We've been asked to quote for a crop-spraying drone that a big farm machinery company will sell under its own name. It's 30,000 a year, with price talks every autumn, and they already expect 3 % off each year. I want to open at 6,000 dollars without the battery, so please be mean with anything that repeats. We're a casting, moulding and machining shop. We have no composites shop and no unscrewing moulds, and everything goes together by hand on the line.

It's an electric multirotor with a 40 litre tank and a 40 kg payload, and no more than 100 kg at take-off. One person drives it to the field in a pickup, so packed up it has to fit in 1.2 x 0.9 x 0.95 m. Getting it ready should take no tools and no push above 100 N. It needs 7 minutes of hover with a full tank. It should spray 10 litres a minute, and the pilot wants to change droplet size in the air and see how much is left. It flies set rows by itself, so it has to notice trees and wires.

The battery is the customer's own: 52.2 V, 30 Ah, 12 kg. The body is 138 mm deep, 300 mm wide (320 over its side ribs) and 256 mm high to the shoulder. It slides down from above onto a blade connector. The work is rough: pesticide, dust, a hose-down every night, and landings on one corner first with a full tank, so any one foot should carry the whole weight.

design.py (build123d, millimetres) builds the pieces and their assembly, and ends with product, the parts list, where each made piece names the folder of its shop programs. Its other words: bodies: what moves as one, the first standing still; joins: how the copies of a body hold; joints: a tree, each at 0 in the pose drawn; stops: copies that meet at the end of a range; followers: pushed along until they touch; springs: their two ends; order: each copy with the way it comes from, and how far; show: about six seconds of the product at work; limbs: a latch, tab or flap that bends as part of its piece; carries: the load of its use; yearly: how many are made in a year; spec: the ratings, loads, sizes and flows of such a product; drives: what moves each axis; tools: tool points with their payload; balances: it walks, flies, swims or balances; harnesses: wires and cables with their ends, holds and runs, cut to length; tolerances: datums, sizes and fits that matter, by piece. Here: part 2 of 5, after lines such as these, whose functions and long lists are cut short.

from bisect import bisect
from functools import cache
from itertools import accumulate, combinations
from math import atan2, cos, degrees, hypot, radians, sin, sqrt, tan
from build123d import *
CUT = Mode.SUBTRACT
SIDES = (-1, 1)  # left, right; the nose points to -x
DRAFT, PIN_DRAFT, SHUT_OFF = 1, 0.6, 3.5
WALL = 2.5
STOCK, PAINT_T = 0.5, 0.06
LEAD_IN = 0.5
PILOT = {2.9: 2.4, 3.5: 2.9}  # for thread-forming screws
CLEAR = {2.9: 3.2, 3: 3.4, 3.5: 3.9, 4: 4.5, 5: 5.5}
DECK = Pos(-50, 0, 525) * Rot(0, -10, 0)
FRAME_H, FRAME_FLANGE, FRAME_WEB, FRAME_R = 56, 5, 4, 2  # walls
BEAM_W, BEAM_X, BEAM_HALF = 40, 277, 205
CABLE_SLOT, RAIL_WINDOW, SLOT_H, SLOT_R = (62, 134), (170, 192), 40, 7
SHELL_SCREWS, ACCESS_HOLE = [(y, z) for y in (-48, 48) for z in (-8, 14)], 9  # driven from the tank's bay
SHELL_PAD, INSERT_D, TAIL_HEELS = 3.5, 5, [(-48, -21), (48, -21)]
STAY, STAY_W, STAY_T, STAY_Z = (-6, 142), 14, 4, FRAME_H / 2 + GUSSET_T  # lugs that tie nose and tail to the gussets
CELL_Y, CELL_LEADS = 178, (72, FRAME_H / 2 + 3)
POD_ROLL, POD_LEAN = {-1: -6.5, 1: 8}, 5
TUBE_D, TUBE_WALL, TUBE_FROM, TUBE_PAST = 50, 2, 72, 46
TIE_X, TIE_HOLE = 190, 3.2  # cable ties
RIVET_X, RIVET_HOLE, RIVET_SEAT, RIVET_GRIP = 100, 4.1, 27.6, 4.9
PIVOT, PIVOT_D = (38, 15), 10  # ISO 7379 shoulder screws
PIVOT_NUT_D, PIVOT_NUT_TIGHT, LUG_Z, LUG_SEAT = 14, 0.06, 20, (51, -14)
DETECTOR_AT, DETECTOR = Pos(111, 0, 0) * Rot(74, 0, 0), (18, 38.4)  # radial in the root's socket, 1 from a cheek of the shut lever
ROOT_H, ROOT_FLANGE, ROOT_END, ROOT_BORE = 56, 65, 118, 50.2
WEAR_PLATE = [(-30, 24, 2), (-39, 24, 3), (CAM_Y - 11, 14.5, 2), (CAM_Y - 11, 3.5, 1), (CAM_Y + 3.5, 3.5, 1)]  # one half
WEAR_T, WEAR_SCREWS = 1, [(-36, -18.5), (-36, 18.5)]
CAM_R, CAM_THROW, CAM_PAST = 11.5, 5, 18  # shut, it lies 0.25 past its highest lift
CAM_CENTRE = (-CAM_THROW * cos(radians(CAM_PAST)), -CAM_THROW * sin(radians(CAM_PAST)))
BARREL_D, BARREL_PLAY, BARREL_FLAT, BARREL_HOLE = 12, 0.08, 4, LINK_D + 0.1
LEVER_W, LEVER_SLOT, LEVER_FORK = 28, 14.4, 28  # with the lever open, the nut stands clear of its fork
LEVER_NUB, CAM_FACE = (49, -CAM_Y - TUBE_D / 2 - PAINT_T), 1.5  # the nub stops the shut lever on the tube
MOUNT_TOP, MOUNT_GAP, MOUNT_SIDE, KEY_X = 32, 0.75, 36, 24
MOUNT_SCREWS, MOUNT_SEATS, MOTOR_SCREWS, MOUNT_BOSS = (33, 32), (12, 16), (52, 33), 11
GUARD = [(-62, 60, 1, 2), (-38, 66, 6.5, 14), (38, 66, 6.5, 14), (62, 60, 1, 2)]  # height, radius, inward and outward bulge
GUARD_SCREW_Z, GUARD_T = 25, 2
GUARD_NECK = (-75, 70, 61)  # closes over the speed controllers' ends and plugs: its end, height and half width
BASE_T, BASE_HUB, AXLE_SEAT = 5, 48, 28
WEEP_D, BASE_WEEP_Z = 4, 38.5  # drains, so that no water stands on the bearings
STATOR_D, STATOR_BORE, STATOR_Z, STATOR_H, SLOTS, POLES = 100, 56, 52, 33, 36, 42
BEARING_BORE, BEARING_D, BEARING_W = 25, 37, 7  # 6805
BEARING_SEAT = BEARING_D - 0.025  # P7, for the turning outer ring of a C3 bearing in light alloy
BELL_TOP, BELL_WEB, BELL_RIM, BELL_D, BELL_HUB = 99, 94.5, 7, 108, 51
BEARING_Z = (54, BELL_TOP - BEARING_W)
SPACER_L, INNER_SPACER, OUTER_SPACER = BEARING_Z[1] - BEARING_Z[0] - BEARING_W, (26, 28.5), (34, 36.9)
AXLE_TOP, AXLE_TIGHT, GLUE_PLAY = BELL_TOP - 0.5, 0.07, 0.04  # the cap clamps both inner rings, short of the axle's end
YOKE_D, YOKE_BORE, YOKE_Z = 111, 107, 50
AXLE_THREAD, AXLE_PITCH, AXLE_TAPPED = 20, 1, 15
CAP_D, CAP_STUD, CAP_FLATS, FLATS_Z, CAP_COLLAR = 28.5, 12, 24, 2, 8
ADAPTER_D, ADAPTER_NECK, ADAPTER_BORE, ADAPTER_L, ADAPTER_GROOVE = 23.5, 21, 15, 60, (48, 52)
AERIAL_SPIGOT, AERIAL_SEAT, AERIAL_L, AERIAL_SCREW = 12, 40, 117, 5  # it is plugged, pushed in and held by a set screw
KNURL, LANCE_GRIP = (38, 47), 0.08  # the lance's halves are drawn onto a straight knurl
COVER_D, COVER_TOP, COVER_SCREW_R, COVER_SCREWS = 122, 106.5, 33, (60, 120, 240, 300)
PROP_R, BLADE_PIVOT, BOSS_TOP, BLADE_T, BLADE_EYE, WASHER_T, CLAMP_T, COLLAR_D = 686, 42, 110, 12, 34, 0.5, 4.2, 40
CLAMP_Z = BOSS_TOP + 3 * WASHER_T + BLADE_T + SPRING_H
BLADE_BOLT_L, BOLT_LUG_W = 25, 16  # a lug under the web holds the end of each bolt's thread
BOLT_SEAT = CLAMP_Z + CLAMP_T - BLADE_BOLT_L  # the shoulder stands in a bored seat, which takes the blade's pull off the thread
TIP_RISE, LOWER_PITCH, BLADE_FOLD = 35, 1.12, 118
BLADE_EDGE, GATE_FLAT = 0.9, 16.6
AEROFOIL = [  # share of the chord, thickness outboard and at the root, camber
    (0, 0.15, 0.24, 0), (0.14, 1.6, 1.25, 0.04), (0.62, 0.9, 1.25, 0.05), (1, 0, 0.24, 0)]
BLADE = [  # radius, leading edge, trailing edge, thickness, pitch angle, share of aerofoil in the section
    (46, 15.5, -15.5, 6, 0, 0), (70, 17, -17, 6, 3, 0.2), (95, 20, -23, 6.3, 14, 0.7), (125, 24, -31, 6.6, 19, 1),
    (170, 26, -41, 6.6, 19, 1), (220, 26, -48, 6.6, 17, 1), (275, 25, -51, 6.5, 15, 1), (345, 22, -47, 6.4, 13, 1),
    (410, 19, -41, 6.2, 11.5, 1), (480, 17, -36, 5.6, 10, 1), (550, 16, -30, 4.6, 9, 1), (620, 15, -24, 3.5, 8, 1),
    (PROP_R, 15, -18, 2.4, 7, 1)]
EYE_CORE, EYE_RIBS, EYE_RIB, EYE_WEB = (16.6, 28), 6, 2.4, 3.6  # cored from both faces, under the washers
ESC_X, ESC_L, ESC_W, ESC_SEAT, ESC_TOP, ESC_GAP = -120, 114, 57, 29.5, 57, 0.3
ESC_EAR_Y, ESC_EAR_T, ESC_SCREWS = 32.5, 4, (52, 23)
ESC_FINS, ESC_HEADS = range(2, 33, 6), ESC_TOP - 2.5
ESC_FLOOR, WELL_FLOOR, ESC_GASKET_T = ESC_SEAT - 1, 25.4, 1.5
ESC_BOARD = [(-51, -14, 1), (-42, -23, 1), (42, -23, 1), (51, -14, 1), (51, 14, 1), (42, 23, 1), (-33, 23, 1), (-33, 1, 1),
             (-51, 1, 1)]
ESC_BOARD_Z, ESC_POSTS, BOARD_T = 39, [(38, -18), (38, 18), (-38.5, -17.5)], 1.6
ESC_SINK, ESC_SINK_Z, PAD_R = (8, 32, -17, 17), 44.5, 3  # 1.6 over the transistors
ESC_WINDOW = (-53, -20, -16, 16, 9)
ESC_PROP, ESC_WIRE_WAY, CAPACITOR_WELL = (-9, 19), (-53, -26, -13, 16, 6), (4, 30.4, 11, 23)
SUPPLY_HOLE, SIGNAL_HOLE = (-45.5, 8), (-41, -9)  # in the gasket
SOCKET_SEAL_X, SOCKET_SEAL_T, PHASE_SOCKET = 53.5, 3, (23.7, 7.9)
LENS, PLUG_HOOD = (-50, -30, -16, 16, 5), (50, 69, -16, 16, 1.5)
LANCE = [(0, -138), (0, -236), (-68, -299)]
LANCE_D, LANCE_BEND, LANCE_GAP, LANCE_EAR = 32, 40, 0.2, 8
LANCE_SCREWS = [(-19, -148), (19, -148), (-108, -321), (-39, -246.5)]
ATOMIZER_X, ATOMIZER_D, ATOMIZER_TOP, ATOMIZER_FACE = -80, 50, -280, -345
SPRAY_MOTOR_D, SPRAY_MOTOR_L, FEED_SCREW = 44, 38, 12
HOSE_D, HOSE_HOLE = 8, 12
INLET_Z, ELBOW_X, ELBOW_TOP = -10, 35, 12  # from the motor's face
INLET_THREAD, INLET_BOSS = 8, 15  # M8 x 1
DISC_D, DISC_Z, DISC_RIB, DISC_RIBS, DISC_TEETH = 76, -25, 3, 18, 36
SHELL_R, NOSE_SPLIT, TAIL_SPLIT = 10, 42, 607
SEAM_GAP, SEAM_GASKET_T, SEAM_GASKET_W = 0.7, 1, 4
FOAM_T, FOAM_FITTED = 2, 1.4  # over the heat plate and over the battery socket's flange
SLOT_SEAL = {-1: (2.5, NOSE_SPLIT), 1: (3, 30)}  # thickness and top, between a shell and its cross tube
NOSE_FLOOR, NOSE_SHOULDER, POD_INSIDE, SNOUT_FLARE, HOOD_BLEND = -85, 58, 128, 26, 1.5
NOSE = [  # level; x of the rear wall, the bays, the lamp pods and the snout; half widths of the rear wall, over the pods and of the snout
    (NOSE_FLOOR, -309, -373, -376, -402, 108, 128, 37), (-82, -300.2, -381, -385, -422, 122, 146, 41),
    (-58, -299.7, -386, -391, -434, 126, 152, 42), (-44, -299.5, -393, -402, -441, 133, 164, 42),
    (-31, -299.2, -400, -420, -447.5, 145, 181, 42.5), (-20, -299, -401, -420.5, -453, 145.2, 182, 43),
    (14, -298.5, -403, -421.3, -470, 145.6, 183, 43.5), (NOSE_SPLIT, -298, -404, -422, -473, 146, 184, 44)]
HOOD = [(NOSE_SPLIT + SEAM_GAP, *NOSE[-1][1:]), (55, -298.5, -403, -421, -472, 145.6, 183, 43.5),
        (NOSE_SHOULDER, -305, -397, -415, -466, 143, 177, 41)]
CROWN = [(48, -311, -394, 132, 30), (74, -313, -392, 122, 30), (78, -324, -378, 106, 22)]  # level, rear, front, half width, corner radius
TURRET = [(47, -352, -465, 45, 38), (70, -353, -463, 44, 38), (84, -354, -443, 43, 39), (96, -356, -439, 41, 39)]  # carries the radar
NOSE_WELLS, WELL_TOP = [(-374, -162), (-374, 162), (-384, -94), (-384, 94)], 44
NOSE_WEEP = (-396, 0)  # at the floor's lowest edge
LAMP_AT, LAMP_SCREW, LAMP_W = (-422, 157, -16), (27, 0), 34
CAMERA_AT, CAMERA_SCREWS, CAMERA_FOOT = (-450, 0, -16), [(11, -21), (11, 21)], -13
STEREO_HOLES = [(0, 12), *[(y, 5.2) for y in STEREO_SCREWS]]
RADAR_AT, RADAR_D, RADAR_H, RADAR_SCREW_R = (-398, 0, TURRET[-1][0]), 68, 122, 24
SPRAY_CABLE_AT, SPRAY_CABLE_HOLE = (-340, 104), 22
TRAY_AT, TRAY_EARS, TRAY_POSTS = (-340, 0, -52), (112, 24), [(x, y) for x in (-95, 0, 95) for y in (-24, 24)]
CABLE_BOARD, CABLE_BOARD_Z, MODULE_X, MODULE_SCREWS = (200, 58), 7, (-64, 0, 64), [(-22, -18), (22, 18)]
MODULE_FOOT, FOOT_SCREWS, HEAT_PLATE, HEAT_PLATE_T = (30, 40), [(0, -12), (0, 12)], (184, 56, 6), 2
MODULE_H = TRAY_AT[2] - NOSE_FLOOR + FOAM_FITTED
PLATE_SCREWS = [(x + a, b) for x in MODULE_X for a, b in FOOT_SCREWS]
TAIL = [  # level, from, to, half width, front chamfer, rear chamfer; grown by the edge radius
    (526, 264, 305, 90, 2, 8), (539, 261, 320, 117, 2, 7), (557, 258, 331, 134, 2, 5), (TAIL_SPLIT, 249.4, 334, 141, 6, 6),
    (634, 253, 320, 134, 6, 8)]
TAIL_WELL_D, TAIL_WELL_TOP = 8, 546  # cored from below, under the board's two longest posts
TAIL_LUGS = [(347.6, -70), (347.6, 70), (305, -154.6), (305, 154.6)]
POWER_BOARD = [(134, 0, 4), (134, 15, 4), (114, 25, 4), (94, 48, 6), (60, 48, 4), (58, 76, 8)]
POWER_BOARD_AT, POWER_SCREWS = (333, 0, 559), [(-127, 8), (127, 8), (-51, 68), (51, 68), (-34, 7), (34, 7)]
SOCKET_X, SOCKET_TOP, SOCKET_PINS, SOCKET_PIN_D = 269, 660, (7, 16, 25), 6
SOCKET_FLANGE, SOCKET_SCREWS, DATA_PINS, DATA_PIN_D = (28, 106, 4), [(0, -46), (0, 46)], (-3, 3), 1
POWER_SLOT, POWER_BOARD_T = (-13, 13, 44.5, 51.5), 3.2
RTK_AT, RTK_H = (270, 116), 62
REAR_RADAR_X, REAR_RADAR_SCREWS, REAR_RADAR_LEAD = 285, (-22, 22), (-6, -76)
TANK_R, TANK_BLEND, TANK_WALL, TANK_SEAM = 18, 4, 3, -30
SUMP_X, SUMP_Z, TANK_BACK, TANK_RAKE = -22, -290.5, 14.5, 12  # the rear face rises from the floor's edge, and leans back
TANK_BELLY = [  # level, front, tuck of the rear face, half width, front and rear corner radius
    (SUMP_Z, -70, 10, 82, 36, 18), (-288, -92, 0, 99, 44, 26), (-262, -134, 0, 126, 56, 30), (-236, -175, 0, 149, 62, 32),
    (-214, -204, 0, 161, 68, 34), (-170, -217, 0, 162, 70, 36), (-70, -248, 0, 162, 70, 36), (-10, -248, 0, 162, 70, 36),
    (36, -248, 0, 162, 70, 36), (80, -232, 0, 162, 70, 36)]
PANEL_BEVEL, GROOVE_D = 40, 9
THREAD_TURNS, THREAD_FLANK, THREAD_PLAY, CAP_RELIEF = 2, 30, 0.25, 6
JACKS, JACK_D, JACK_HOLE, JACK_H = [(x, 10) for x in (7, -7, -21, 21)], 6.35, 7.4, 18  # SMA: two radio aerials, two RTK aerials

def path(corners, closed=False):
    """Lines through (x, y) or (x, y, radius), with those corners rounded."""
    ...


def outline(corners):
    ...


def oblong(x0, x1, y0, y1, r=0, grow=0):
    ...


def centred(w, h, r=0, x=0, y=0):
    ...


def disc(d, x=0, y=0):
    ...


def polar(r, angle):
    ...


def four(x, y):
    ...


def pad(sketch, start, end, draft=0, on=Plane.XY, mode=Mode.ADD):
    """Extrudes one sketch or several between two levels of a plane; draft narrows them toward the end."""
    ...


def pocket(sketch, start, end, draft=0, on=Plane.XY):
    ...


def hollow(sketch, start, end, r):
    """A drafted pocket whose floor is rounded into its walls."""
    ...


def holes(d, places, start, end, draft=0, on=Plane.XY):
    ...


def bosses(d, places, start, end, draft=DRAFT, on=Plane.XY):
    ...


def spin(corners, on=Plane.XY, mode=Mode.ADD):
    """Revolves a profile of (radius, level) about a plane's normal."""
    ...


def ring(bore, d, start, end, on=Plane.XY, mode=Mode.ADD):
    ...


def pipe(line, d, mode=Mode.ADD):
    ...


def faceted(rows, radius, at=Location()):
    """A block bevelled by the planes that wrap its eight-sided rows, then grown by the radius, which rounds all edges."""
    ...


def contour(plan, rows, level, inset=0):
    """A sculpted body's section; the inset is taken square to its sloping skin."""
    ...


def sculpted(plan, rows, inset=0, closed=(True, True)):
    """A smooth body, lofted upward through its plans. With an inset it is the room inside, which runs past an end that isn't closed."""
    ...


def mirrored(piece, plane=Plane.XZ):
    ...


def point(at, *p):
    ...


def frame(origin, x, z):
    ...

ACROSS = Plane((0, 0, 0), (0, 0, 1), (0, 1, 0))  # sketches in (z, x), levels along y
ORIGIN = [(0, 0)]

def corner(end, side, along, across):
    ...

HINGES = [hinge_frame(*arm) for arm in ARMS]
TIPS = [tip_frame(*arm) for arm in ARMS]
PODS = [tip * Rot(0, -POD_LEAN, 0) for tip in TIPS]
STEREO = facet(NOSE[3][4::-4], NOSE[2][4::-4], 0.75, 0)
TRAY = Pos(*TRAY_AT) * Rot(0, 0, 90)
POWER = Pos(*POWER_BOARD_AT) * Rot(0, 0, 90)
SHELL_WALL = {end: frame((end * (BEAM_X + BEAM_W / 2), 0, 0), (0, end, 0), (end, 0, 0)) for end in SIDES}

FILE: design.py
PIVOT_NUT_R, PIVOT_NUT_TOP, PIVOT_NUT_END, PIVOT_NUT_SEAT = (PIVOT_NUT_D + PIVOT_NUT_TIGHT) / 2, ROOT_H / 2 - 0.2, 14, 22.2
PIVOT_NUT = [(PIVOT_NUT_R - LEAD_IN, PIVOT_NUT_TOP), (PIVOT_NUT_R, PIVOT_NUT_TOP - LEAD_IN), (PIVOT_NUT_R, LUG_Z), (11, LUG_Z),
             (11, LUG_Z - 2), (6, PIVOT_NUT_END)]


def make_pivot_nut():
    """Pressed into a lug from inside: it guides the screw's shoulder, and its cone lets the harness slide past."""
    with BuildPart() as nut:
        spin([*PIVOT_NUT, (4, PIVOT_NUT_END), (4, PIVOT_NUT_SEAT), (PIVOT_D / 2, PIVOT_NUT_SEAT), (PIVOT_D / 2, PIVOT_NUT_TOP)])
    return nut.part


def wear_plate_outline():
    return WEAR_PLATE + [(y, -z, r) for y, z, r in WEAR_PLATE[::-1]]


def make_wear_plate():
    with BuildPart() as plate:
        pad(outline(wear_plate_outline()), 0, WEAR_T)
        holes(CLEAR[3], WEAR_SCREWS, 0, WEAR_T)
    return plate.part


def lever_fork():
    with BuildPart() as gap:
        pad(centred(40, LEVER_SLOT), CAM_CENTRE[0] - CAM_R - 1, LEVER_FORK, DRAFT, Plane.YZ)
    return gap.part


@cache
def lock_lever_casting():
    """A slide forms the fork and the cam's working face, which so has no draft across it."""
    x, nub = LEVER_NUB
    handle = [(0, -11.5), (50, 0, 30), (94, 1, 8), (102, -5, 1.5), (105, -2, 1.5), (96, 5.5, 10), (x + 4, 5.5, 2), (x + 2, nub, 1),
              (x - 2, nub, 1), (x - 4, 6, 2), (14, 6, 20), (0, 8.7)]
    with BuildPart() as lever:
        for z in (-LEVER_W / 2, LEVER_W / 2):
            pad([disc(2 * CAM_R - 0.1, *CAM_CENTRE), outline(handle)], 0, z, PIN_DRAFT)
        pad(Pos(*CAM_CENTRE) * (disc(2 * CAM_R) & oblong(-CAM_R - 1, -CAM_FACE, -CAM_R, CAM_R)), -LEVER_W / 2, LEVER_W / 2)
        for z in (-LEVER_W / 2, LEVER_W / 2):
            holes(BARREL_D - 0.6, ORIGIN, z, 0, 2)
            pocket(outline([(31, -1, 1), (43, 1.2, 1), (43, 3.8, 1), (31, 3.8, 1)]), z, z / 4, 2)
        add(lever_fork(), mode=CUT)
    return lever.part


def make_lock_lever():
    with BuildPart() as lever:
        add(lock_lever_casting())
        holes(BARREL_D, ORIGIN, -LEVER_W, LEVER_W)
    return lever.part


def make_lock_barrel():
    with BuildPart() as barrel:
        Cylinder((BARREL_D - BARREL_PLAY) / 2, LEVER_W)
        chamfer(barrel.edges().filter_by(GeomType.CIRCLE), LEAD_IN)
        holes(BARREL_HOLE, ORIGIN, -BARREL_D, BARREL_D, on=Plane.YZ)
        pocket(centred(BARREL_D, LEVER_SLOT), BARREL_FLAT, BARREL_D, on=Plane.YZ)
    return barrel.part


def arm_tube(k):
    tip = HINGES[k].inverse() * TIPS[k]
    pod = Plane(HINGES[k].inverse() * PODS[k])
    with BuildPart() as tube:
        ring(TUBE_D - 2 * TUBE_WALL, TUBE_D, TUBE_FROM, tip.position.X + TUBE_PAST, Plane.YZ)
        holes(RIVET_HOLE, [(RIVET_X, 0)], -TUBE_D, TUBE_D, on=Plane.XZ)
        holes(CLEAR[5], ORIGIN, 0, TUBE_D, on=Plane(DETECTOR_AT))
        holes(TIE_HOLE, [(TIE_X, s * 5) for s in SIDES], -TUBE_D, TUBE_D if k > 1 else 0, on=Plane.XZ)
        pocket(oblong(*ESC_WINDOW), -TUBE_D, TUBE_D, on=Plane(tip * Pos(ESC_X, 0, 0) * Rot(90, 0, 0)))
        for up in SIDES:
            holes(5.5, [(up * KEY_X, 0)], 0, up * TUBE_D, on=pod)
        holes(28, ORIGIN, 0, -TUBE_D, on=pod)
    return tube.part


# Motor pod

@cache
def motor_mount_casting():
    x, y = MOTOR_SCREWS
    tube = Rot(0, POD_LEAN, 0)
    floor = MOUNT_TOP - 3.5
    quarter = [(x + 6.5, y + 6.5, 6), (27, y + 6.5, 6), (22, 31, 3)]
    plate = quarter + [(-a, b, r) for a, b, r in quarter[::-1]]
    with BuildPart() as mount:
        pad(outline(plate + [(-a, -b, r) for a, b, r in plate]), MOUNT_TOP, floor, 3)
        pad(centred(86, 60, 4), MOUNT_TOP, -6, DRAFT)
        pocket([centred(44, 53, 3), centred(12, 48, 2, 32), centred(12, 48, 2, -32)], -6, floor, 1.5)
        bosses(13.8, four(*MOUNT_SCREWS), MOUNT_TOP, -6)
        bosses(11, four(x, y), floor, MOUNT_TOP - MOUNT_BOSS, 2)
        pad([oblong(-4, 4, *sorted((s * 28, s * MOUNT_SIDE)), 1) for s in SIDES], MOUNT_TOP, GUARD_SCREW_Z - 4, DRAFT)
        split(bisect_by=Plane(tube).offset(MOUNT_GAP))
        holes(TUBE_D, ORIGIN, -70, 70, on=Plane(tube * Plane.YZ.location))
        bosses(5.2, [(KEY_X, 0)], floor, 20, 2)
        holes(32.6, ORIGIN, floor, MOUNT_TOP, 3)
        holes(10.3, four(*MOUNT_SCREWS)[:2], MOUNT_TOP, MOUNT_SEATS[0], 1)
        holes(8, four(*MOUNT_SCREWS)[2:], MOUNT_TOP, MOUNT_SEATS[1], 2)
        holes(3.8, four(*MOUNT_SCREWS), -4, MOUNT_SEATS[1], 1.5)
        holes(3.8, four(x, y), MOUNT_TOP - MOUNT_BOSS, MOUNT_TOP, 2)
    return mount.part


def make_motor_mount():
    with BuildPart() as mount:
        add(motor_mount_casting())
        holes(CLEAR[5], four(*MOUNT_SCREWS)[:2], -10, MOUNT_TOP)
        holes(5, four(*MOUNT_SCREWS)[2:] + four(*MOTOR_SCREWS), -10, MOUNT_TOP)
        holes(4, [(0, GUARD_SCREW_Z)], -MOUNT_SIDE, MOUNT_SIDE, on=Plane.XZ)
    return mount.part


@cache
def motor_base_casting():
    x, y = MOTOR_SCREWS
    top, floor, seat = STATOR_Z + STATOR_H, MOUNT_TOP + 4, STATOR_BORE / 2
    reach = sqrt(x * x + y * y)
    with BuildPart() as base:
        for a, b in four(x, y):
            turn = Rot(0, 0, degrees(atan2(b, a)))
            pad(turn * outline([(27, -11), (reach + 6, -5.6, 5.5), (reach + 6, 5.6, 5.5), (27, 11)]), MOUNT_TOP, MOUNT_TOP + BASE_T, 3)
            loft([turn * Pos(0, 0, floor) * oblong(28, reach - 6, -2, 2), turn * Pos(0, 0, floor + 9) * oblong(28, 31, -1.5, 1.5)])
        spin([(AXLE_SEAT / 2 - 0.9, MOUNT_TOP), (seat + 3, MOUNT_TOP), (seat + 2.4, STATOR_Z + STOCK), (seat + 0.9, STATOR_Z + STOCK),
              (seat + 0.4, top),
              (seat - 2.4, top), (seat - 3.4, floor, 1.5), (20, floor, 1.5), (19.5, BASE_HUB), (AXLE_SEAT / 2 - 0.4, BASE_HUB)])
    return base.part


def make_motor_base():
    with BuildPart() as base:
        add(motor_base_casting())
        top = STATOR_Z + STATOR_H
        spin([(STATOR_BORE / 2, STATOR_Z), (40, STATOR_Z), (40, top), (STATOR_BORE / 2 - LEAD_IN, top), (STATOR_BORE / 2, top - LEAD_IN)],
             mode=CUT)
        holes(AXLE_SEAT, ORIGIN, MOUNT_TOP, BASE_HUB)
        holes(CLEAR[5], four(*MOTOR_SCREWS), MOUNT_TOP, BASE_HUB)
        for side in SIDES:
            holes(WEEP_D, [(0, BASE_WEEP_Z)], side * STATOR_BORE, side * (STATOR_BORE / 2 - 5), on=Plane.YZ)
    return base.part


AXLE = [(BEARING_BORE / 2 - LEAD_IN, AXLE_TOP), (BEARING_BORE / 2, AXLE_TOP - LEAD_IN), (BEARING_BORE / 2, BEARING_Z[0]),
        (13.8, BEARING_Z[0]), (13.8, BASE_HUB + 1),
        ((AXLE_SEAT + AXLE_TIGHT) / 2, BASE_HUB), ((AXLE_SEAT + AXLE_TIGHT) / 2, MOUNT_TOP), (16, MOUNT_TOP), (16, MOUNT_TOP - 3)]


def make_motor_axle():
    bore = (AXLE_THREAD - AXLE_PITCH) / 2
    with BuildPart() as axle:
        spin([(bore, AXLE_TOP), *AXLE, (bore, AXLE[-1][1])])
        holes(AXLE_THREAD, ORIGIN, AXLE_TOP, AXLE_TOP - AXLE_TAPPED)
    return axle.part


@cache
def motor_bell_casting():
    rim, web, seat = BELL_D / 2, BELL_WEB, BEARING_D / 2
    pivots = [(s * BLADE_PIVOT, 0) for s in SIDES]
    with BuildPart() as bell:
        spin([(seat - 0.3, BELL_TOP), (rim + 0.6, BELL_TOP), (rim + 0.4, BELL_TOP - BELL_RIM), (rim - 2.8, BELL_TOP - BELL_RIM),
              (rim - 3, web, 1),
              (seat + 3.8, web, 2), (seat + 3, BELL_HUB), (seat - 1.5, BELL_HUB)])
        window = outline([(*polar(26, -17), 2), (*polar(50, -21), 3), (51, 0, 20), (*polar(50, 21), 3), (*polar(26, 17), 2)])
        pocket([Rot(0, 0, 30 + 60 * k) * window for k in range(6)], web - 1, BELL_TOP, 3)
        bosses(20, pivots, BELL_TOP, BOSS_TOP + STOCK, 2)
        bosses(20, pivots, BELL_TOP, web, 2)
        side, inner = BOLT_LUG_W / 2, BLADE_PIVOT - BOLT_LUG_W / 2
        lug = outline([(inner, -side, side - 1), (rim - 2, -side), (rim - 2, side), (inner, side, side - 1)])
        pad([lug, Rot(0, 0, 180) * lug], web, BELL_TOP - BELL_RIM, 2)
        holes(6, pivots, BOSS_TOP + STOCK, BELL_TOP - BELL_RIM, 2)
    return bell.part


def make_motor_bell():
    with BuildPart() as bell:
        add(motor_bell_casting())
        pad(disc(BELL_D), BELL_HUB, BOSS_TOP, mode=Mode.INTERSECT)
        spin([(0, BEARING_Z[0]), (BEARING_SEAT / 2, BEARING_Z[0]), (BEARING_SEAT / 2, BELL_TOP - LEAD_IN),
              (BEARING_SEAT / 2 + LEAD_IN, BELL_TOP), (0, BELL_TOP)], mode=CUT)
        for s in SIDES:
            spin([(0, BELL_HUB), (4, BELL_HUB), (4, BOLT_SEAT), (PIVOT_D / 2, BOLT_SEAT), (PIVOT_D / 2, BOSS_TOP - LEAD_IN),
                  (PIVOT_D / 2 + LEAD_IN, BOSS_TOP), (0, BOSS_TOP)], on=Plane((s * BLADE_PIVOT, 0, 0)), mode=CUT)
        holes(3, [polar(COVER_SCREW_R, a) for a in COVER_SCREWS], BELL_HUB, BOSS_TOP)
    return bell.part


YOKE = [(BELL_D / 2 + 0.4, BELL_TOP), ((BELL_D + GLUE_PLAY) / 2, BELL_TOP - 0.8), ((BELL_D + GLUE_PLAY) / 2, BELL_TOP - BELL_RIM),
        (YOKE_BORE / 2, BELL_TOP - BELL_RIM), (YOKE_BORE / 2, YOKE_Z)]


def make_rotor_yoke():
    with BuildPart() as yoke:
        spin([*YOKE, (YOKE_D / 2, YOKE_Z), (YOKE_D / 2, BELL_TOP)])
    return yoke.part


def make_inner_spacer():
    return make_sleeve(*INNER_SPACER, SPACER_L)


def make_outer_spacer():
    return make_sleeve(*OUTER_SPACER, SPACER_L)


STUD = [(AXLE_THREAD / 2 - 0.8, -CAP_STUD), (AXLE_THREAD / 2, 0.8 - CAP_STUD), (AXLE_THREAD / 2, -2), (AXLE_THREAD / 2 - 0.8, -2),
        (AXLE_THREAD / 2 - 0.8, 0), (CAP_D / 2, 0)]


def axle_end(nose, bore=0):
    """Screws into the axle and clamps both bearings' inner rings; two flats take a spanner."""
    with BuildPart() as cap:
        spin([(bore / 2, -CAP_STUD), *STUD, (CAP_D / 2, CAP_COLLAR), *nose, (bore / 2, nose[-1][1] if nose else CAP_COLLAR)])
        pocket([centred(CAP_D, 6, 0, 0, s * (CAP_FLATS / 2 + 3)) for s in SIDES], FLATS_Z, CAP_COLLAR)
    return cap.part


def make_bearing_cap():
    return axle_end([])


def make_aerial_adapter():
    with BuildPart() as adapter:
        add(axle_end([(ADAPTER_D / 2, CAP_COLLAR), (ADAPTER_D / 2, AERIAL_SEAT - LEAD_IN), (ADAPTER_D / 2 - LEAD_IN, AERIAL_SEAT)],
                     AERIAL_SPIGOT))
        holes(4, [(0, AERIAL_SEAT - AERIAL_SCREW)], 0, ADAPTER_D, on=Plane.YZ)
    return adapter.part


def make_lance_adapter():
    with BuildPart() as adapter:
        add(axle_end([(ADAPTER_D / 2, CAP_COLLAR), (ADAPTER_D / 2, ADAPTER_L - LEAD_IN), (ADAPTER_D / 2 - LEAD_IN, ADAPTER_L)],
                     ADAPTER_BORE))
        ring(ADAPTER_NECK, CAP_D, *ADAPTER_GROOVE, mode=CUT)
    return adapter.part


def cover_body(inset):
    """The motor cover's cone, filled."""
    with BuildPart() as cone:
        spin([(0, BELL_TOP + 1), (COVER_D / 2 - inset, BELL_TOP + 1), (COVER_D / 2 - 0.2 - inset, BELL_TOP + 4 - inset * 0.8),
              (44 - inset / 4, COVER_TOP - inset), (0, COVER_TOP - inset)])
    return cone.part


def make_motor_cover():
    screws = [polar(COVER_SCREW_R, a) for a in COVER_SCREWS]
    with BuildPart() as cover:
        add(cover_body(0))
        add(cover_body(1.6), mode=CUT)
        bosses(10.4, screws, COVER_TOP - 1, BELL_TOP, 2)
        holes(7.2, screws, COVER_TOP, BELL_TOP + 1.6, 2)
        holes(CLEAR[3], screws, BELL_TOP, COVER_TOP)
        holes(21, [(s * BLADE_PIVOT, 0) for s in SIDES], BELL_TOP, COVER_TOP)
        holes(COLLAR_D + 1, ORIGIN, BELL_TOP, COVER_TOP)
    return cover.part


@cache
def blade_clamp_casting():
    with BuildPart() as clamp:
        end, top = BLADE_PIVOT + 14, CLAMP_Z + CLAMP_T
        pad(outline([(end, -12, 12), (end, 12, 12), (0, 26, 40), (-end, 12, 12), (-end, -12, 12), (0, -26, 40)]), top, CLAMP_Z, 3)
        bosses(COLLAR_D + 0.2, ORIGIN, top, BELL_TOP)
        holes(34, ORIGIN, BELL_TOP, top, 2)
        pocket(centred(WEEP_D + 1, 2 * COLLAR_D), BELL_TOP, BELL_TOP + WEEP_D - 1, 5)
    return clamp.part


def make_blade_clamp():
    with BuildPart() as clamp:
        add(blade_clamp_casting())
        holes(PIVOT_D, [(s * BLADE_PIVOT, 0) for s in SIDES], CLAMP_Z, CLAMP_Z + CLAMP_T)
    return clamp.part


def blade_curve(row, pitch, face):
    """The control points of a blade section from its leading edge: face is 1 on top, -1 beneath, 0 on the camber line."""
    r, lead, trail, thick, angle, foil = row
    rise = TIP_RISE * ((r - BLADE[0][0]) / (PROP_R - BLADE[0][0])) ** 1.3
    points = []
    for share, aerofoil, slab, camber in AEROFOIL:
        y = lead + (trail - lead) * share
        half = BLADE_EDGE / 2 + (thick - BLADE_EDGE) / 2 * (foil * aerofoil + (1 - foil) * slab)
        points.append(Vector(r - BLADE_PIVOT, y, rise + y * tan(radians(angle * pitch)) + foil * camber * (lead - trail) + face * half))
    return points


def blade_section(row, pitch):
    top, under = (blade_curve(row, pitch, face) for face in (1, -1))
    return Face(Wire([Edge.make_bezier(*top), Edge.make_line(top[-1], under[-1]), Edge.make_bezier(*under[::-1]),
                      Edge.make_line(under[0], top[0])]))


@cache
def blade(pitch):
    """Turns counter-clockwise seen from above; the origin is its pivot."""
    with BuildSketch() as cores:
        Circle(EYE_CORE[1] / 2)
        Circle(EYE_CORE[0] / 2, mode=CUT)
        with PolarLocations(BLADE_EYE / 4, EYE_RIBS, 180 / EYE_RIBS):
            Rectangle(BLADE_EYE / 2, EYE_RIB, mode=CUT)
        fillet(cores.vertices(), 1)
    with BuildPart() as part:
        for z in (-BLADE_T / 2, BLADE_T / 2):
            pad(disc(BLADE_EYE) & oblong(-GATE_FLAT, BLADE_EYE, -BLADE_EYE, BLADE_EYE), 0, z, DRAFT)
        loft([blade_section(row, pitch) for row in BLADE])
        holes(PIVOT_D + 0.2, ORIGIN, -BLADE_T, BLADE_T)
        for up in SIDES:
            pocket(list(cores.faces()), up * BLADE_T / 2, up * EYE_WEB / 2, 2)
    return part.part


def make_upper_blade_ccw():
    return blade(1)


def make_upper_blade_cw():
    return mirrored(blade(1))


def make_lower_blade_ccw():
    return blade(LOWER_PITCH)


def make_lower_blade_cw():
    return mirrored(blade(LOWER_PITCH))


@cache
def guard_body(inset):
    with BuildPart() as barrel:
        loft([Pos(0, 0, z) * oblong(-r - inward, r + outward, -r, r, r, -inset) for z, r, inward, outward in GUARD], ruled=True)
        end, high, half = GUARD_NECK
        neck = oblong(inset - high / 2, high / 2 - inset, end - 20 * inset, 0)
        pad(neck, 0, half - inset, SHUT_OFF, Plane(Rot(0, POD_LEAN, 0) * ACROSS.location))
    return barrel.part


@cache
def make_motor_guard():
    screws = [(s * GUARD_SCREW_Z, 0) for s in SIDES]
    side = GUARD[1][1]
    with BuildPart() as guard:
        add(guard_body(0))
        add(guard_body(GUARD_T), mode=CUT)
        split(bisect_by=ACROSS.offset(0.2))
        bosses(14, screws, side - 1, MOUNT_SIDE, on=ACROSS)
        holes(10, screws, side, MOUNT_SIDE + 2, DRAFT, ACROSS)
        holes(CLEAR[4], screws, 0, side, on=ACROSS)
    return guard.part


def make_mating_guard():
    return mirrored(make_motor_guard())


# Speed controller

def bracket_vents():
    with BuildPart() as vents:
        pad([centred(4.5, 10, 0, x, s * ESC_W / 2) for x in (20, 28, 36, 44) for s in SIDES], 0, 18, SHUT_OFF)
    return vents.part


def capacitor_wells(grow=0):
    x0, x1, y0, y1 = CAPACITOR_WELL
    return [oblong(x0, x1, *sorted((s * y0, s * (y1 + grow))), 2, grow) for s in SIDES]

def make_esc_bracket():
    under = ESC_FLOOR - 2.2
    with BuildPart() as bracket:
        pad(centred(ESC_L + 1, ESC_W + 1, 4), ESC_GAP, ESC_FLOOR, DRAFT)
        pad(centred(9, 2 * ESC_EAR_Y + 9, 2), ESC_GAP, ESC_EAR_T, 2)
        hollow(centred(ESC_L - 4, ESC_W - 3.4, 2), ESC_GAP, under, 1.1)
        bosses(8.6, four(*ESC_SCREWS), under, 19)
        bosses(6.6, four(*ESC_SCREWS), ESC_FLOOR, ESC_SEAT)  # the case stops on these, with its gasket squeezed by a third
        bosses(7.6, [(0, -ESC_EAR_Y)], ESC_EAR_T, 10)
        bosses(6.4, ESC_POSTS, ESC_FLOOR, ESC_BOARD_Z)
        bosses(3, [ESC_PROP], ESC_FLOOR, ESC_BOARD_Z)
        pad(capacitor_wells(2), under, WELL_FLOOR - 1.8, 2)
        pocket(capacitor_wells(), ESC_FLOOR, WELL_FLOOR, 2)
        holes(TUBE_D, ORIGIN, -ESC_L, ESC_L, on=Plane.YZ)
        pocket(oblong(*ESC_WIRE_WAY), under, ESC_FLOOR)
        add(bracket_vents(), mode=CUT)
        holes(PILOT[2.9], four(*ESC_SCREWS), 19, ESC_SEAT, PIN_DRAFT)
        holes(PILOT[2.9], ESC_POSTS, ESC_BOARD_Z, ESC_FLOOR, PIN_DRAFT)
        holes(CLEAR[3.5], [(0, ESC_EAR_Y)], 0, 10)
        holes(PILOT[3.5], [(0, -ESC_EAR_Y)], 10, 0, PIN_DRAFT)
    return bracket.part


def esc_case_plan(inset):
    x, y, c = ESC_L / 2 - 1 - inset, ESC_W / 2 - 1 - inset, 13.5 - 0.6 * inset
    half = [(x, c - y, 3), (x, y - c, 3), (x - c, y, 3), (c - x, y, 3)]
    return half + [(-a, -b, r) for a, b, r in half]


def esc_gasket_window():
    plan = esc_case_plan(3)
    return [*plan[:3], (-31, *plan[2][1:]), (-31, *plan[-1][1:]), plan[-1]]


ESC_GASKET_HOLES = [(6.2, ESC_POSTS[2]), (8, SUPPLY_HOLE)]  # the slits that let the leads in are left out


def make_esc_gasket():
    """Seals the case's rim, and closes the bracket's window round the leads."""
    with BuildPart() as gasket:
        pad(outline(esc_case_plan(0)), 0, ESC_GASKET_T)
        pocket([outline(esc_gasket_window()), centred(8, 3.8, 1.8, *SIGNAL_HOLE), *[disc(d, *at) for d, at in ESC_GASKET_HOLES]], 0,
               ESC_GASKET_T)
    return gasket.part


def make_socket_seal():
    """Fills the case's hood round the motor's socket."""
    half, (w, h), top = PLUG_HOOD[3] - 1.6, PHASE_SOCKET, ESC_BOARD_Z + 12
    with BuildPart() as seal:
        pad(outline([(-half, ESC_SEAT), (half, ESC_SEAT), (half - 1.2, top), (1.2 - half, top)]), 0, SOCKET_SEAL_T)
        pocket(centred(w - 0.6, h - 0.6, 0.5, 0, ESC_BOARD_Z + BOARD_T + h / 2), 0, SOCKET_SEAL_T)
    return seal.part


@cache
def esc_case_body(inset):
    """The case filled, with the well that reaches down to the transistors; inside, its corners leave columns for the screws."""
    with BuildPart() as case:
        pad(outline(esc_case_plan(inset)) if inset else centred(ESC_L, ESC_W, 3), ESC_SEAT, ESC_TOP - inset, 2 if inset else 1.2)
        pocket(oblong(*ESC_SINK, 4, inset - 1.2), ESC_TOP, ESC_SINK_Z + 1.8 - inset, 2)
    return case.part


def plug_notch():
    with BuildPart() as notch:
        pad(oblong(PLUG_HOOD[0], PLUG_HOOD[1] + 3, PLUG_HOOD[2] + 2, PLUG_HOOD[3] - 2), ESC_SEAT, ESC_BOARD_Z + 11.5, SHUT_OFF)
    return notch.part


def make_esc_case():
    with BuildPart() as case:
        add(esc_case_body(0))
        pad([centred(3.2, 42, 1.2, x) for x in ESC_FINS], ESC_SINK_Z + 1, ESC_TOP + 4, 2)
        pad(oblong(*PLUG_HOOD), ESC_SEAT, ESC_BOARD_Z + 13.5, 2)
        add(esc_case_body(1.8), mode=CUT)
        add(plug_notch(), mode=CUT)
        pocket(oblong(*LENS, -3), ESC_TOP - 2, ESC_TOP)
        holes(4.6, four(*ESC_SCREWS), ESC_SEAT, ESC_HEADS, 1.6)
        holes(6.3, four(*ESC_SCREWS), ESC_TOP, ESC_HEADS, 3)
    return case.part


def make_lamp_lens():
    with BuildPart() as lens:
        pad(oblong(*LENS), ESC_TOP, ESC_TOP + 6, 2)
        fillet(lens.edges().group_by(Axis.Z)[-1], 2)
        pad(oblong(*LENS, -3.1), ESC_TOP, ESC_TOP - 1.8, 2)
        pocket(oblong(*LENS, -4.3), ESC_TOP - 1.8, ESC_TOP + 3.8, DRAFT)
    return lens.part


def make_esc_board():
    with BuildPart() as board:
        pad(outline(ESC_BOARD), 0, BOARD_T)
        holes(3.2, ESC_POSTS, 0, BOARD_T)
    return board.part


# Lance and atomizer

@cache
def lance_body(inset):
    line = Plane.XZ.location * path([LANCE[0], (*LANCE[1], LANCE_BEND), LANCE[2]])
    r, top, rim = ATOMIZER_D / 2 - inset, ATOMIZER_TOP - inset, ATOMIZER_FACE + 12
    with BuildPart() as lance:
        pipe(line, LANCE_D - 2 * inset)
        spin([(0, top + 1.5), (r, top, 12 - inset), (r, rim), (0, rim)], Plane((ATOMIZER_X, 0, 0), (0, -1, 0), (0, 0, 1)))
    return lance.part


@cache
def lance_half():
    cup = Plane((ATOMIZER_X, 0, 0))
    groove = [-BELL_TOP - z for z in ADAPTER_GROOVE]
    with BuildPart() as half:
        add(lance_body(0))
        bosses(9, [p[::-1] for p in LANCE_SCREWS], 0, LANCE_EAR, 2, ACROSS)
        add(lance_body((ATOMIZER_D - SPRAY_MOTOR_D) / 2), mode=CUT)
        ring(ADAPTER_D - LANCE_GRIP, LANCE_D - 2, -BELL_TOP - ADAPTER_L, LANCE[0][1])
        ring(ADAPTER_NECK + 0.4, LANCE_D - 2, groove[1] + 0.1, groove[0] - 0.1)
        ring(SPRAY_MOTOR_D - 2, ATOMIZER_D - 2, ATOMIZER_FACE + 18.1, ATOMIZER_FACE + 20.9, cup)
        holes(HOSE_HOLE, [(ATOMIZER_X + ELBOW_X, 0)], ATOMIZER_FACE, LANCE[2][1] + 16)
        split(bisect_by=ACROSS.offset(LANCE_GAP))
    return half.part


def make_lance_shell():
    with BuildPart() as shell:
        add(lance_half())
        holes(PILOT[2.9], [p[::-1] for p in LANCE_SCREWS], 0, LANCE_EAR, on=ACROSS)
    return shell.part


def make_lance_cover():
    with BuildPart() as cover:
        add(mirrored(lance_half()))
        holes(CLEAR[2.9], LANCE_SCREWS, 0, LANCE_EAR, on=Plane.XZ)
    return cover.part


@cache
def feed_housing_moulding():
    with BuildPart() as housing:
        r = SPRAY_MOTOR_D / 2
        spin([(4, 0), (r + 0.1, 0), (r + 0.3, 11.5), (ATOMIZER_D / 2, 11.5), (ATOMIZER_D / 2 - 0.3, -WALL, 1), (20, -WALL), (19.7, -18),
              (17.4, -18), (17.1, -WALL), (4, -WALL)])
        pad(oblong(INLET_BOSS, 18, -6, 6), -WALL, INLET_Z - 6, DRAFT)
        holes(CLEAR[3], [(0, s * FEED_SCREW) for s in SIDES], 0, -WALL)
    return housing.part


def make_feed_housing():
    with BuildPart() as housing:
        add(feed_housing_moulding())
        holes(INLET_THREAD, [(0, INLET_Z)], 10, 30, on=Plane.YZ)
    return housing.part


def make_spray_disc():
    with BuildPart() as plate:
        spin([(0, -14), (4.5, -14), (5, DISC_Z, 2), (DISC_D / 2 - 6, DISC_Z), (DISC_D / 2 - 6.2, DISC_Z - 2), (12, DISC_Z - 2),
              (7, DISC_Z - 8), (0, DISC_Z - 8)])
        spin([(6, DISC_Z + 1), (10.5, DISC_Z + 1), (10, DISC_Z - 1), (6.2, DISC_Z - 5)], mode=CUT)
        pad([Rot(0, 0, 360 / DISC_RIBS * k) * oblong(14, DISC_D / 2 - 7, -0.6, 0.6) for k in range(DISC_RIBS)], DISC_Z, DISC_Z + DISC_RIB)
        pocket(disc(5.3) & oblong(-3, 2.15, -3, 3), -14, DISC_Z - 3, PIN_DRAFT)
        holes(CLEAR[3], ORIGIN, DISC_Z, DISC_Z - 8)
    return plate.part


def make_toothed_disc():
    r, under = DISC_D / 2, DISC_Z + DISC_RIB
    with BuildPart() as plate:
        spin([(21, under), (r + 3, under), (r + 3, DISC_Z + 5), (23, DISC_Z + 5, 1), (22.8, DISC_Z + 8), (21.2, DISC_Z + 8)])
        pad([Rot(0, 0, 360 / DISC_TEETH * k) * oblong(r - 2.4, r + 1, -1.8, 1.8) for k in range(DISC_TEETH)], under, DISC_Z - 3, 2)
        fillet(plate.edges().filter_by(GeomType.LINE).filter_by_position(Axis.Z, under - 0.01, under + 0.01), 1)
        spin([(0, DISC_Z - 3), (r - 0.4, DISC_Z - 3), (r, under), (r - 0.5, DISC_Z + 8), (0, DISC_Z + 8)], mode=Mode.INTERSECT)
    return plate.part


# Nose and tail

def nose_plan(level, rear, bay, front, snout, hip, flank, half):
    """The rear corners stand clear of the arm locks; a bay parts each lamp pod from the snout."""
    pod = POD_INSIDE - (NOSE[-1][6] - flank) * (0.5 if level <= NOSE_SPLIT else -0.5)
    return [(rear, hip, 16), (rear - 1.15 * (flank - hip), flank, 22), (front, flank, 8), (front, pod, 10), (bay, pod - 14, 10),
            (bay, half + SNOUT_FLARE, 14), (snout, half, 18)]


def mound_plan(level, rear, front, half, r):
    return [(rear, half, r), (front, half, r)]


@cache
def nose_body(inset):
    return sculpted(nose_plan, NOSE, inset, (True, False))


def domed(plan, rows, inset):
    """Open below, and rounded into its flat top."""
    with BuildPart() as dome:
        add(sculpted(plan, rows, inset, (False, True)))
        fillet(dome.faces().sort_by(Axis.Z)[-1].edges(), 2 * WALL - inset)
    return dome.part


def hood_mound(rows, inset):
    """The hood with one of its two mounds blended in."""
    with BuildPart() as hood:
        add(domed(nose_plan, HOOD, inset))
        add(domed(mound_plan, rows, inset))
        fillet(hood.edges(Select.NEW), HOOD_BLEND + inset)
    return hood.part


@cache
def hood_body(inset):
    _, rear, front, half, r = CROWN[0]
    with BuildPart() as hood:
        add(hood_mound(CROWN, inset))
        pad(oblong(front, rear, -half, half, r, HOOD_BLEND), NOSE_SHOULDER - 2 * WALL, TURRET[-1][0], mode=Mode.INTERSECT)
        add(hood_mound(TURRET, inset))
    return hood.part


@cache
def tail_body(inset):
    return faceted(TAIL, SHELL_R - inset)


def posts(body, places, top, foot, screw):
    """Screw posts that grow out of a shell's wall and end at the level top; each is cored down to the wall."""
    with BuildPart() as outside:
        bosses(2 * screw + 2 * abs(top - foot) * tan(radians(DRAFT)), places, foot, top)
        add(body(WALL / 2), mode=Mode.INTERSECT)
    with BuildPart() as cores:
        bosses(PILOT[screw], places, top, foot, PIN_DRAFT)
        add(body(WALL), mode=Mode.INTERSECT)
    add(outside.part)
    add(cores.part, mode=CUT)


def cable_notches(wall, split_level):
    x = wall.origin.X
    with BuildPart() as notches:
        pad([oblong(x - 14, x + 14, *sorted(side * y for y in CABLE_SLOT)) for side in SIDES], split_level,
            wall.origin.Z - SLOT_H / 2 + 2, SHUT_OFF)
    return notches.part


def mounting_holes(wall):
    with BuildPart() as pins:
        bosses(INSERT_D, SHELL_SCREWS, -2, 6, 0, wall)
    return pins.part


def shell_mounting(wall, split_level):
    """Pads for the four inserts that the cross tube's screws go into, and the two cable notches beside them."""
    add(cable_notches(wall, split_level), mode=CUT)
    bosses(14, SHELL_SCREWS, SHELL_PAD, 0, 15, wall)


def stays(end, inset=0):
    """In plan, the two lugs that reach from a shell's end wall over the cross tube; with an inset, the channels in them."""
    x = -BEAM_X + STAY[0] if end < 0 else point(DECK, BEAM_X - STAY[0], 0, STAY_Z).X
    span = sorted((x - end * (STAY_W / 2 + inset), x + end * (15 if inset else 38)))
    return [oblong(*span, side * STAY[1] - STAY_W / 2 + inset, side * STAY[1] + STAY_W / 2 - inset, 2) for side in SIDES]


def lamp_notches():
    x, y, z = LAMP_AT
    with BuildPart() as notches:
        pad([centred(24, LAMP_W + 0.4, 0, x, side * y) for side in SIDES], NOSE_SPLIT, z, SHUT_OFF)
    return notches.part


def camera_window():
    x, _, z = CAMERA_AT
    with BuildPart() as window:
        pad(oblong(-15, 15, z - 18.6, z + 16.2), x - 20, x + 8, DRAFT, Plane.YZ)
    return window.part


STEREO_PINS = Plane(point(STEREO, 0, 0, -WALL / 2), (0, 1, 0), (1, 0, 0))


def stereo_holes():
    with BuildPart() as pins:
        pad([disc(d, y) for y, d in STEREO_HOLES], -12, 6, PIN_DRAFT, STEREO_PINS)
    return pins.part


def spray_cable_hole():
    with BuildPart() as pin:
        bosses(SPRAY_CABLE_HOLE + 1, [SPRAY_CABLE_AT], -90, -66, SHUT_OFF)
    return pin.part


def foot_windows():
    return [centred(MODULE_FOOT[0] + 2, MODULE_FOOT[1] + 2, 4, x) for x in MODULE_X]


def make_heat_plate():
    """Under the nose, in the rotors' wash: the feet of the three modules are screwed to it."""
    with BuildPart() as plate:
        pad(centred(*HEAT_PLATE), 0, HEAT_PLATE_T)
        holes(CLEAR[3], PLATE_SCREWS, 0, HEAT_PLATE_T)
    return plate.part


def make_plate_gasket():
    with BuildPart() as gasket:
        pad(centred(*HEAT_PLATE), 0, FOAM_T)
        pocket(foot_windows(), 0, FOAM_T)
    return gasket.part


def seam_gasket(outer, inner):
    with BuildPart() as gasket:
        extrude(Face(outer.outer_wire(), [inner.outer_wire()]), SEAM_GASKET_T, dir=(0, 0, 1))
    return gasket.part


def make_nose_gasket():
    return seam_gasket(*[contour(nose_plan, HOOD, HOOD[0][0], inset) for inset in (0, SEAM_GASKET_W)])


def make_tail_gasket():
    level = TAIL_SPLIT - SEAM_GAP
    return seam_gasket(*[Pos(0, 0, -level) * section(tail_body(inset), Plane.XY.offset(level)).face() for inset in (0, SEAM_GASKET_W)])


def slot_seal(end):
    """Frames a cross tube's cable slot, and covers the shell's notch above it."""
    thick, top = SLOT_SEAL[end]
    with BuildPart() as seal:
        pad(oblong(CABLE_SLOT[0] - 6, CABLE_SLOT[1] + 1, 2 - FRAME_H / 2, top, 2), -thick / 2, thick / 2)
        pocket(oblong(CABLE_SLOT[0], CABLE_SLOT[1] - 3, -SLOT_H / 2, SLOT_H / 2, SLOT_R), -thick, thick)
        if end < 0:
            holes(7, [CELL_LEADS], -thick, thick)
    return seal.part


def make_nose_seal():
    return slot_seal(-1)


def make_tail_seal():
    return slot_seal(1)


def make_flange_gasket():
    with BuildPart() as gasket:
        pad(centred(*SOCKET_FLANGE), 0, FOAM_T)
        pocket([centred(18, 64, 3), *[disc(8, *at) for at in SOCKET_SCREWS]], 0, FOAM_T)
    return gasket.part


def make_nose_shell():
    (x, y, z), wall = LAMP_AT, Plane(SHELL_WALL[-1])
    with BuildPart() as room:
        add(nose_body(WALL / 2))
        bosses(17.5, NOSE_WELLS, NOSE_SPLIT, WELL_TOP, 0)
    with BuildPart() as wells:
        bosses(17.5, NOSE_WELLS, -86, WELL_TOP, PIN_DRAFT)
        add(room.part, mode=Mode.INTERSECT)
    with BuildPart() as shell:
        add(nose_body(0))
        pad(stays(-1), NOSE_SPLIT, STAY_Z, DRAFT)
        pocket(stays(-1, 2.4), NOSE_SPLIT, STAY_Z + STAY_T, DRAFT)
        holes(CLEAR[4], [corner(-1, side, *STAY) for side in SIDES], STAY_Z, NOSE_SPLIT)
        pad([centred(16, 3.2, 0, wall.origin.X - 8, side * (STAY[1] - 5)) for side in SIDES], STAY_Z, 4 - FRAME_H / 2, PIN_DRAFT)  # heels
        add(nose_body(WALL), mode=CUT)
        add(wells.part)
        holes(13.5, NOSE_WELLS, -86, WELL_TOP - WALL, PIN_DRAFT)
        holes(CLEAR[3.5], NOSE_WELLS, 0, WELL_TOP)
        posts(nose_body, [tuple(point(TRAY, *p, 0))[:2] for p in four(*TRAY_EARS)], TRAY_AT[2], -90, 3.5)
        posts(nose_body, [(x + LAMP_SCREW[0], side * y) for side in SIDES], z, -62, 3.5)
        posts(nose_body, [(CAMERA_AT[0] + a, b) for a, b in CAMERA_SCREWS], CAMERA_AT[2] + CAMERA_FOOT, -60, 2.9)
        add([lamp_notches(), camera_window()], mode=CUT)
        shell_mounting(wall, NOSE_SPLIT)
        add(mounting_holes(wall), mode=CUT)
        add(spray_cable_hole(), mode=CUT)
        add(stereo_holes(), mode=CUT)
        holes(WEEP_D, [NOSE_WEEP], NOSE_FLOOR - 1, NOSE_FLOOR + 2 * WALL)
        pocket(foot_windows(), FOAM_FITTED - MODULE_H, FOAM_FITTED - MODULE_H + WALL, on=Plane(TRAY))
    return shell.part


def make_nose_hood():
    x, y, z = RADAR_AT
    with BuildPart() as hood:
        add(hood_body(0))
        add(hood_body(WALL), mode=CUT)
        posts(hood_body, NOSE_WELLS, WELL_TOP, z, 3.5)
        holes(24, [(x, y)], z - 5, z)
        holes(CLEAR[4], [tuple(Vector(x, y) + Vector(*polar(RADAR_SCREW_R, 120 * k)))[:2] for k in range(3)], z - 5, z)
    return hood.part


def make_board_tray():
    length, width = CABLE_BOARD
    with BuildPart() as tray:
        pad(centred(length + 7, width + 7, 4), 0, 13, DRAFT)
        pad([centred(22, 15, 6.5, x - 4 * (1 if x > 0 else -1), y) for x, y in four(*TRAY_EARS)], 0, WALL, 2)
        pad([centred(1.6, width + 11, 0, x) for x in range(-90, 91, 20)], 0, 11, DRAFT)
        hollow(centred(length + 2.6, width + 2.6, 2), 13, 2, 1)
        bosses(6.4, TRAY_POSTS, 2, CABLE_BOARD_Z)
        holes(PILOT[2.9], TRAY_POSTS, 0, CABLE_BOARD_Z)
        holes(CLEAR[3.5], four(*TRAY_EARS), 0, WALL)
        holes(CLEAR[3], [(x + a, b) for x in MODULE_X for a, b in MODULE_SCREWS], 0, 2)
        pocket([centred(30, 9, 1, x) for x in MODULE_X], 0, 2)
        holes(JACK_HOLE, JACKS, 0, 2)
    return tray.part


def make_cable_board():
    with BuildPart() as board:
        pad(centred(*CABLE_BOARD, 2), 0, BOARD_T)
        holes(3.2, TRAY_POSTS, 0, BOARD_T)
        holes(JACK_HOLE, JACKS, 0, BOARD_T)
    return board.part


def power_posts():
    return [tuple(point(POWER, *p, 0))[:2] for p in POWER_SCREWS]


def tail_wells():
    return [p for p in power_posts() if p[0] < REAR_RADAR_X]


@cache
def tail_shell_moulding():
    floor, wall = TAIL[0][0] - SHELL_R, Plane(DECK * SHELL_WALL[1])
    with BuildPart() as shell:
        add(tail_body(0))
        bosses(11, TAIL_LUGS, TAIL_SPLIT, TAIL_SPLIT - 11)
        add(tail_body(WALL), mode=CUT)
        split(bisect_by=Plane.XY.offset(TAIL_SPLIT - SEAM_GAP), keep=Keep.BOTTOM)
        bosses(6.4, TAIL_LUGS, TAIL_SPLIT - SEAM_GAP, TAIL_SPLIT)
        posts(tail_body, [p for p in power_posts() if p not in tail_wells()], POWER_BOARD_AT[2], floor, 2.9)
        bosses(TAIL_WELL_D + 2 * WALL, tail_wells(), floor + 2, TAIL_WELL_TOP + WALL)
        bosses(6.4, tail_wells(), TAIL_WELL_TOP + WALL, POWER_BOARD_AT[2])
        holes(TAIL_WELL_D, tail_wells(), floor, TAIL_WELL_TOP, DRAFT)
        holes(PILOT[2.9], tail_wells(), POWER_BOARD_AT[2], TAIL_WELL_TOP + WALL, PIN_DRAFT)
        shell_mounting(wall, TAIL_SPLIT)
        bosses(9, TAIL_HEELS, SHELL_PAD, 0, 15, wall)
        holes(PILOT[3.5], TAIL_LUGS, TAIL_SPLIT, TAIL_SPLIT - 11)
        holes(CLEAR[4], [(REAR_RADAR_X, y) for y in REAR_RADAR_SCREWS], floor, floor + WALL)
        holes(12, [(REAR_RADAR_X + REAR_RADAR_LEAD[0], REAR_RADAR_LEAD[1])], floor, floor + WALL)
    return shell.part


def make_tail_shell():
    with BuildPart() as shell:
        add(tail_shell_moulding())
        add(mounting_holes(Plane(DECK * SHELL_WALL[1])), mode=CUT)
    return shell.part


@cache
def under_tail_hood():
    """All below the tail's seam and the gussets' top faces."""
    with BuildPart() as room:
        pad(oblong(100, 500, -300, 300), 400, TAIL_SPLIT)
        split(bisect_by=Plane(DECK).offset(STAY_Z), keep=Keep.BOTTOM)
    return room.part


def make_tail_hood():
    top, deck = TAIL[-1][0] + SHELL_R, Plane(DECK)
    with BuildPart() as lugs:
        pad(stays(1), TAIL_SPLIT - 6, TAIL_SPLIT + 10, DRAFT)
        split(bisect_by=deck.offset(STAY_Z + STAY_T), keep=Keep.BOTTOM)
        add(under_tail_hood(), mode=CUT)
        holes(CLEAR[5], [tuple(point(DECK, *corner(1, side, *STAY), STAY_Z + STAY_T / 2))[:2] for side in SIDES], TAIL_SPLIT - 6, top)
    with BuildPart() as hood:
        add([tail_body(0), lugs.part])
        bosses(11, TAIL_LUGS, TAIL_SPLIT, TAIL_SPLIT + WALL)
        add(tail_body(WALL), mode=CUT)
        add(under_tail_hood(), mode=CUT)
        holes(CLEAR[3.5], TAIL_LUGS, TAIL_SPLIT, TAIL_SPLIT + WALL)
        pocket(centred(19, 65, 3, SOCKET_X), top - WALL, top)
        holes(CLEAR[4], [(SOCKET_X + x, y) for x, y in SOCKET_SCREWS], top - WALL, top)
        holes(12.4, [(RTK_AT[0], side * RTK_AT[1]) for side in SIDES], top - WALL, top)
    return hood.part


def make_power_board():
    with BuildPart() as board:
        pad(outline(POWER_BOARD + [(-x, y, r) for x, y, r in POWER_BOARD[::-1]]), 0, POWER_BOARD_T)
        holes(3.2, POWER_SCREWS, 0, POWER_BOARD_T)
        holes(SOCKET_PIN_D, [(side * x, POWER_BOARD_AT[0] - SOCKET_X) for side in SIDES for x in SOCKET_PINS], 0, POWER_BOARD_T)
        holes(DATA_PIN_D, [(0, POWER_BOARD_AT[0] - SOCKET_X + y) for y in DATA_PINS], 0, POWER_BOARD_T)
        pocket(oblong(*POWER_SLOT, 3.4), 0, POWER_BOARD_T)
    return board.part


# Tank and pumps

def thread_section(size, play=0):
    """A cap thread's crest radius and crest width, and the level of its first turn under the neck's rim."""
    d, pitch, depth = size
    flank = tan(radians(THREAD_FLANK))
    return d / 2 + depth + play, pitch / 2 - depth * flank + play * flank, -0.6 * pitch


def thread_turns(size, turns, play=0):
    """Right-handed turns below a neck's rim; with play they are the groove in its cap."""
    (d, pitch, depth), (crest, land, level) = size, thread_section(size, play)
    root = d / 2 - 0.3
    foot = land + 2 * (crest - root) * tan(radians(THREAD_FLANK))
    ridge = Plane.XZ.location * outline([(root, -foot / 2), (crest, -land / 2), (crest, land / 2), (root, foot / 2)])
    turn = Solid.sweep(ridge, Edge.make_helix(pitch, pitch, d / 2), is_frenet=True)
    return [Pos(0, 0, level - pitch * (k + 1)) * turn for k in turns]


def neck_thread(size, at):
    for turn in thread_turns(size, range(THREAD_TURNS)):
        add(at * turn)


def tank_plan(level, front, tuck, half, front_r, rear_r):
    """The flanks have their draft from the seam."""
    rear, draft = TANK_BACK + (level - SUMP_Z) * tan(radians(TANK_RAKE)) - tuck, tan(radians(DRAFT))
    return [(rear, half - (rear - TANK_SEAM) * draft, rear_r), (TANK_SEAM, half, 200), (front, half - (TANK_SEAM - front) * draft, front_r)]


def tank_skin(x, side, level):
    """On a flank of the belly: z outward, x toward the tail."""
    def skin(x, z):
        return Vector(x, side * (contour(tank_plan, TANK_BELLY, z) & Edge.make_line((x, 0), (x, 200))).bounding_box().max.Y, z)
    p = skin(x, level)
    return DECK * frame(p, (1, 0, 0), (skin(x, level + 0.1) - p).cross(skin(x + 0.1, level) - p) * side)


def dent(floor, mouth, inset):
    """A bevelled hollow in the tank's skin, rounded at its floor."""
    with BuildPart() as room:
        loft([floor, mouth])
        fillet(room.faces().sort_by_distance(floor.center())[0].edges(), TANK_WALL + inset)
    return room.part


def tank_panel(side, inset, corners, half, draft):
    flank = Pos(TANK_SEAM, side * half) * Rot(0, 0, side * draft) * Pos(-TANK_SEAM, 0) * Plane.XZ.location
    rim, slope = outline(corners).outer_wire(), tan(radians(PANEL_BEVEL))
    return dent(*[flank * Pos(0, 0, side * (inset - out)) * Face(rim.offset_2d(1 + inset / 2 + out * slope)) for out in (0, 15)], inset)
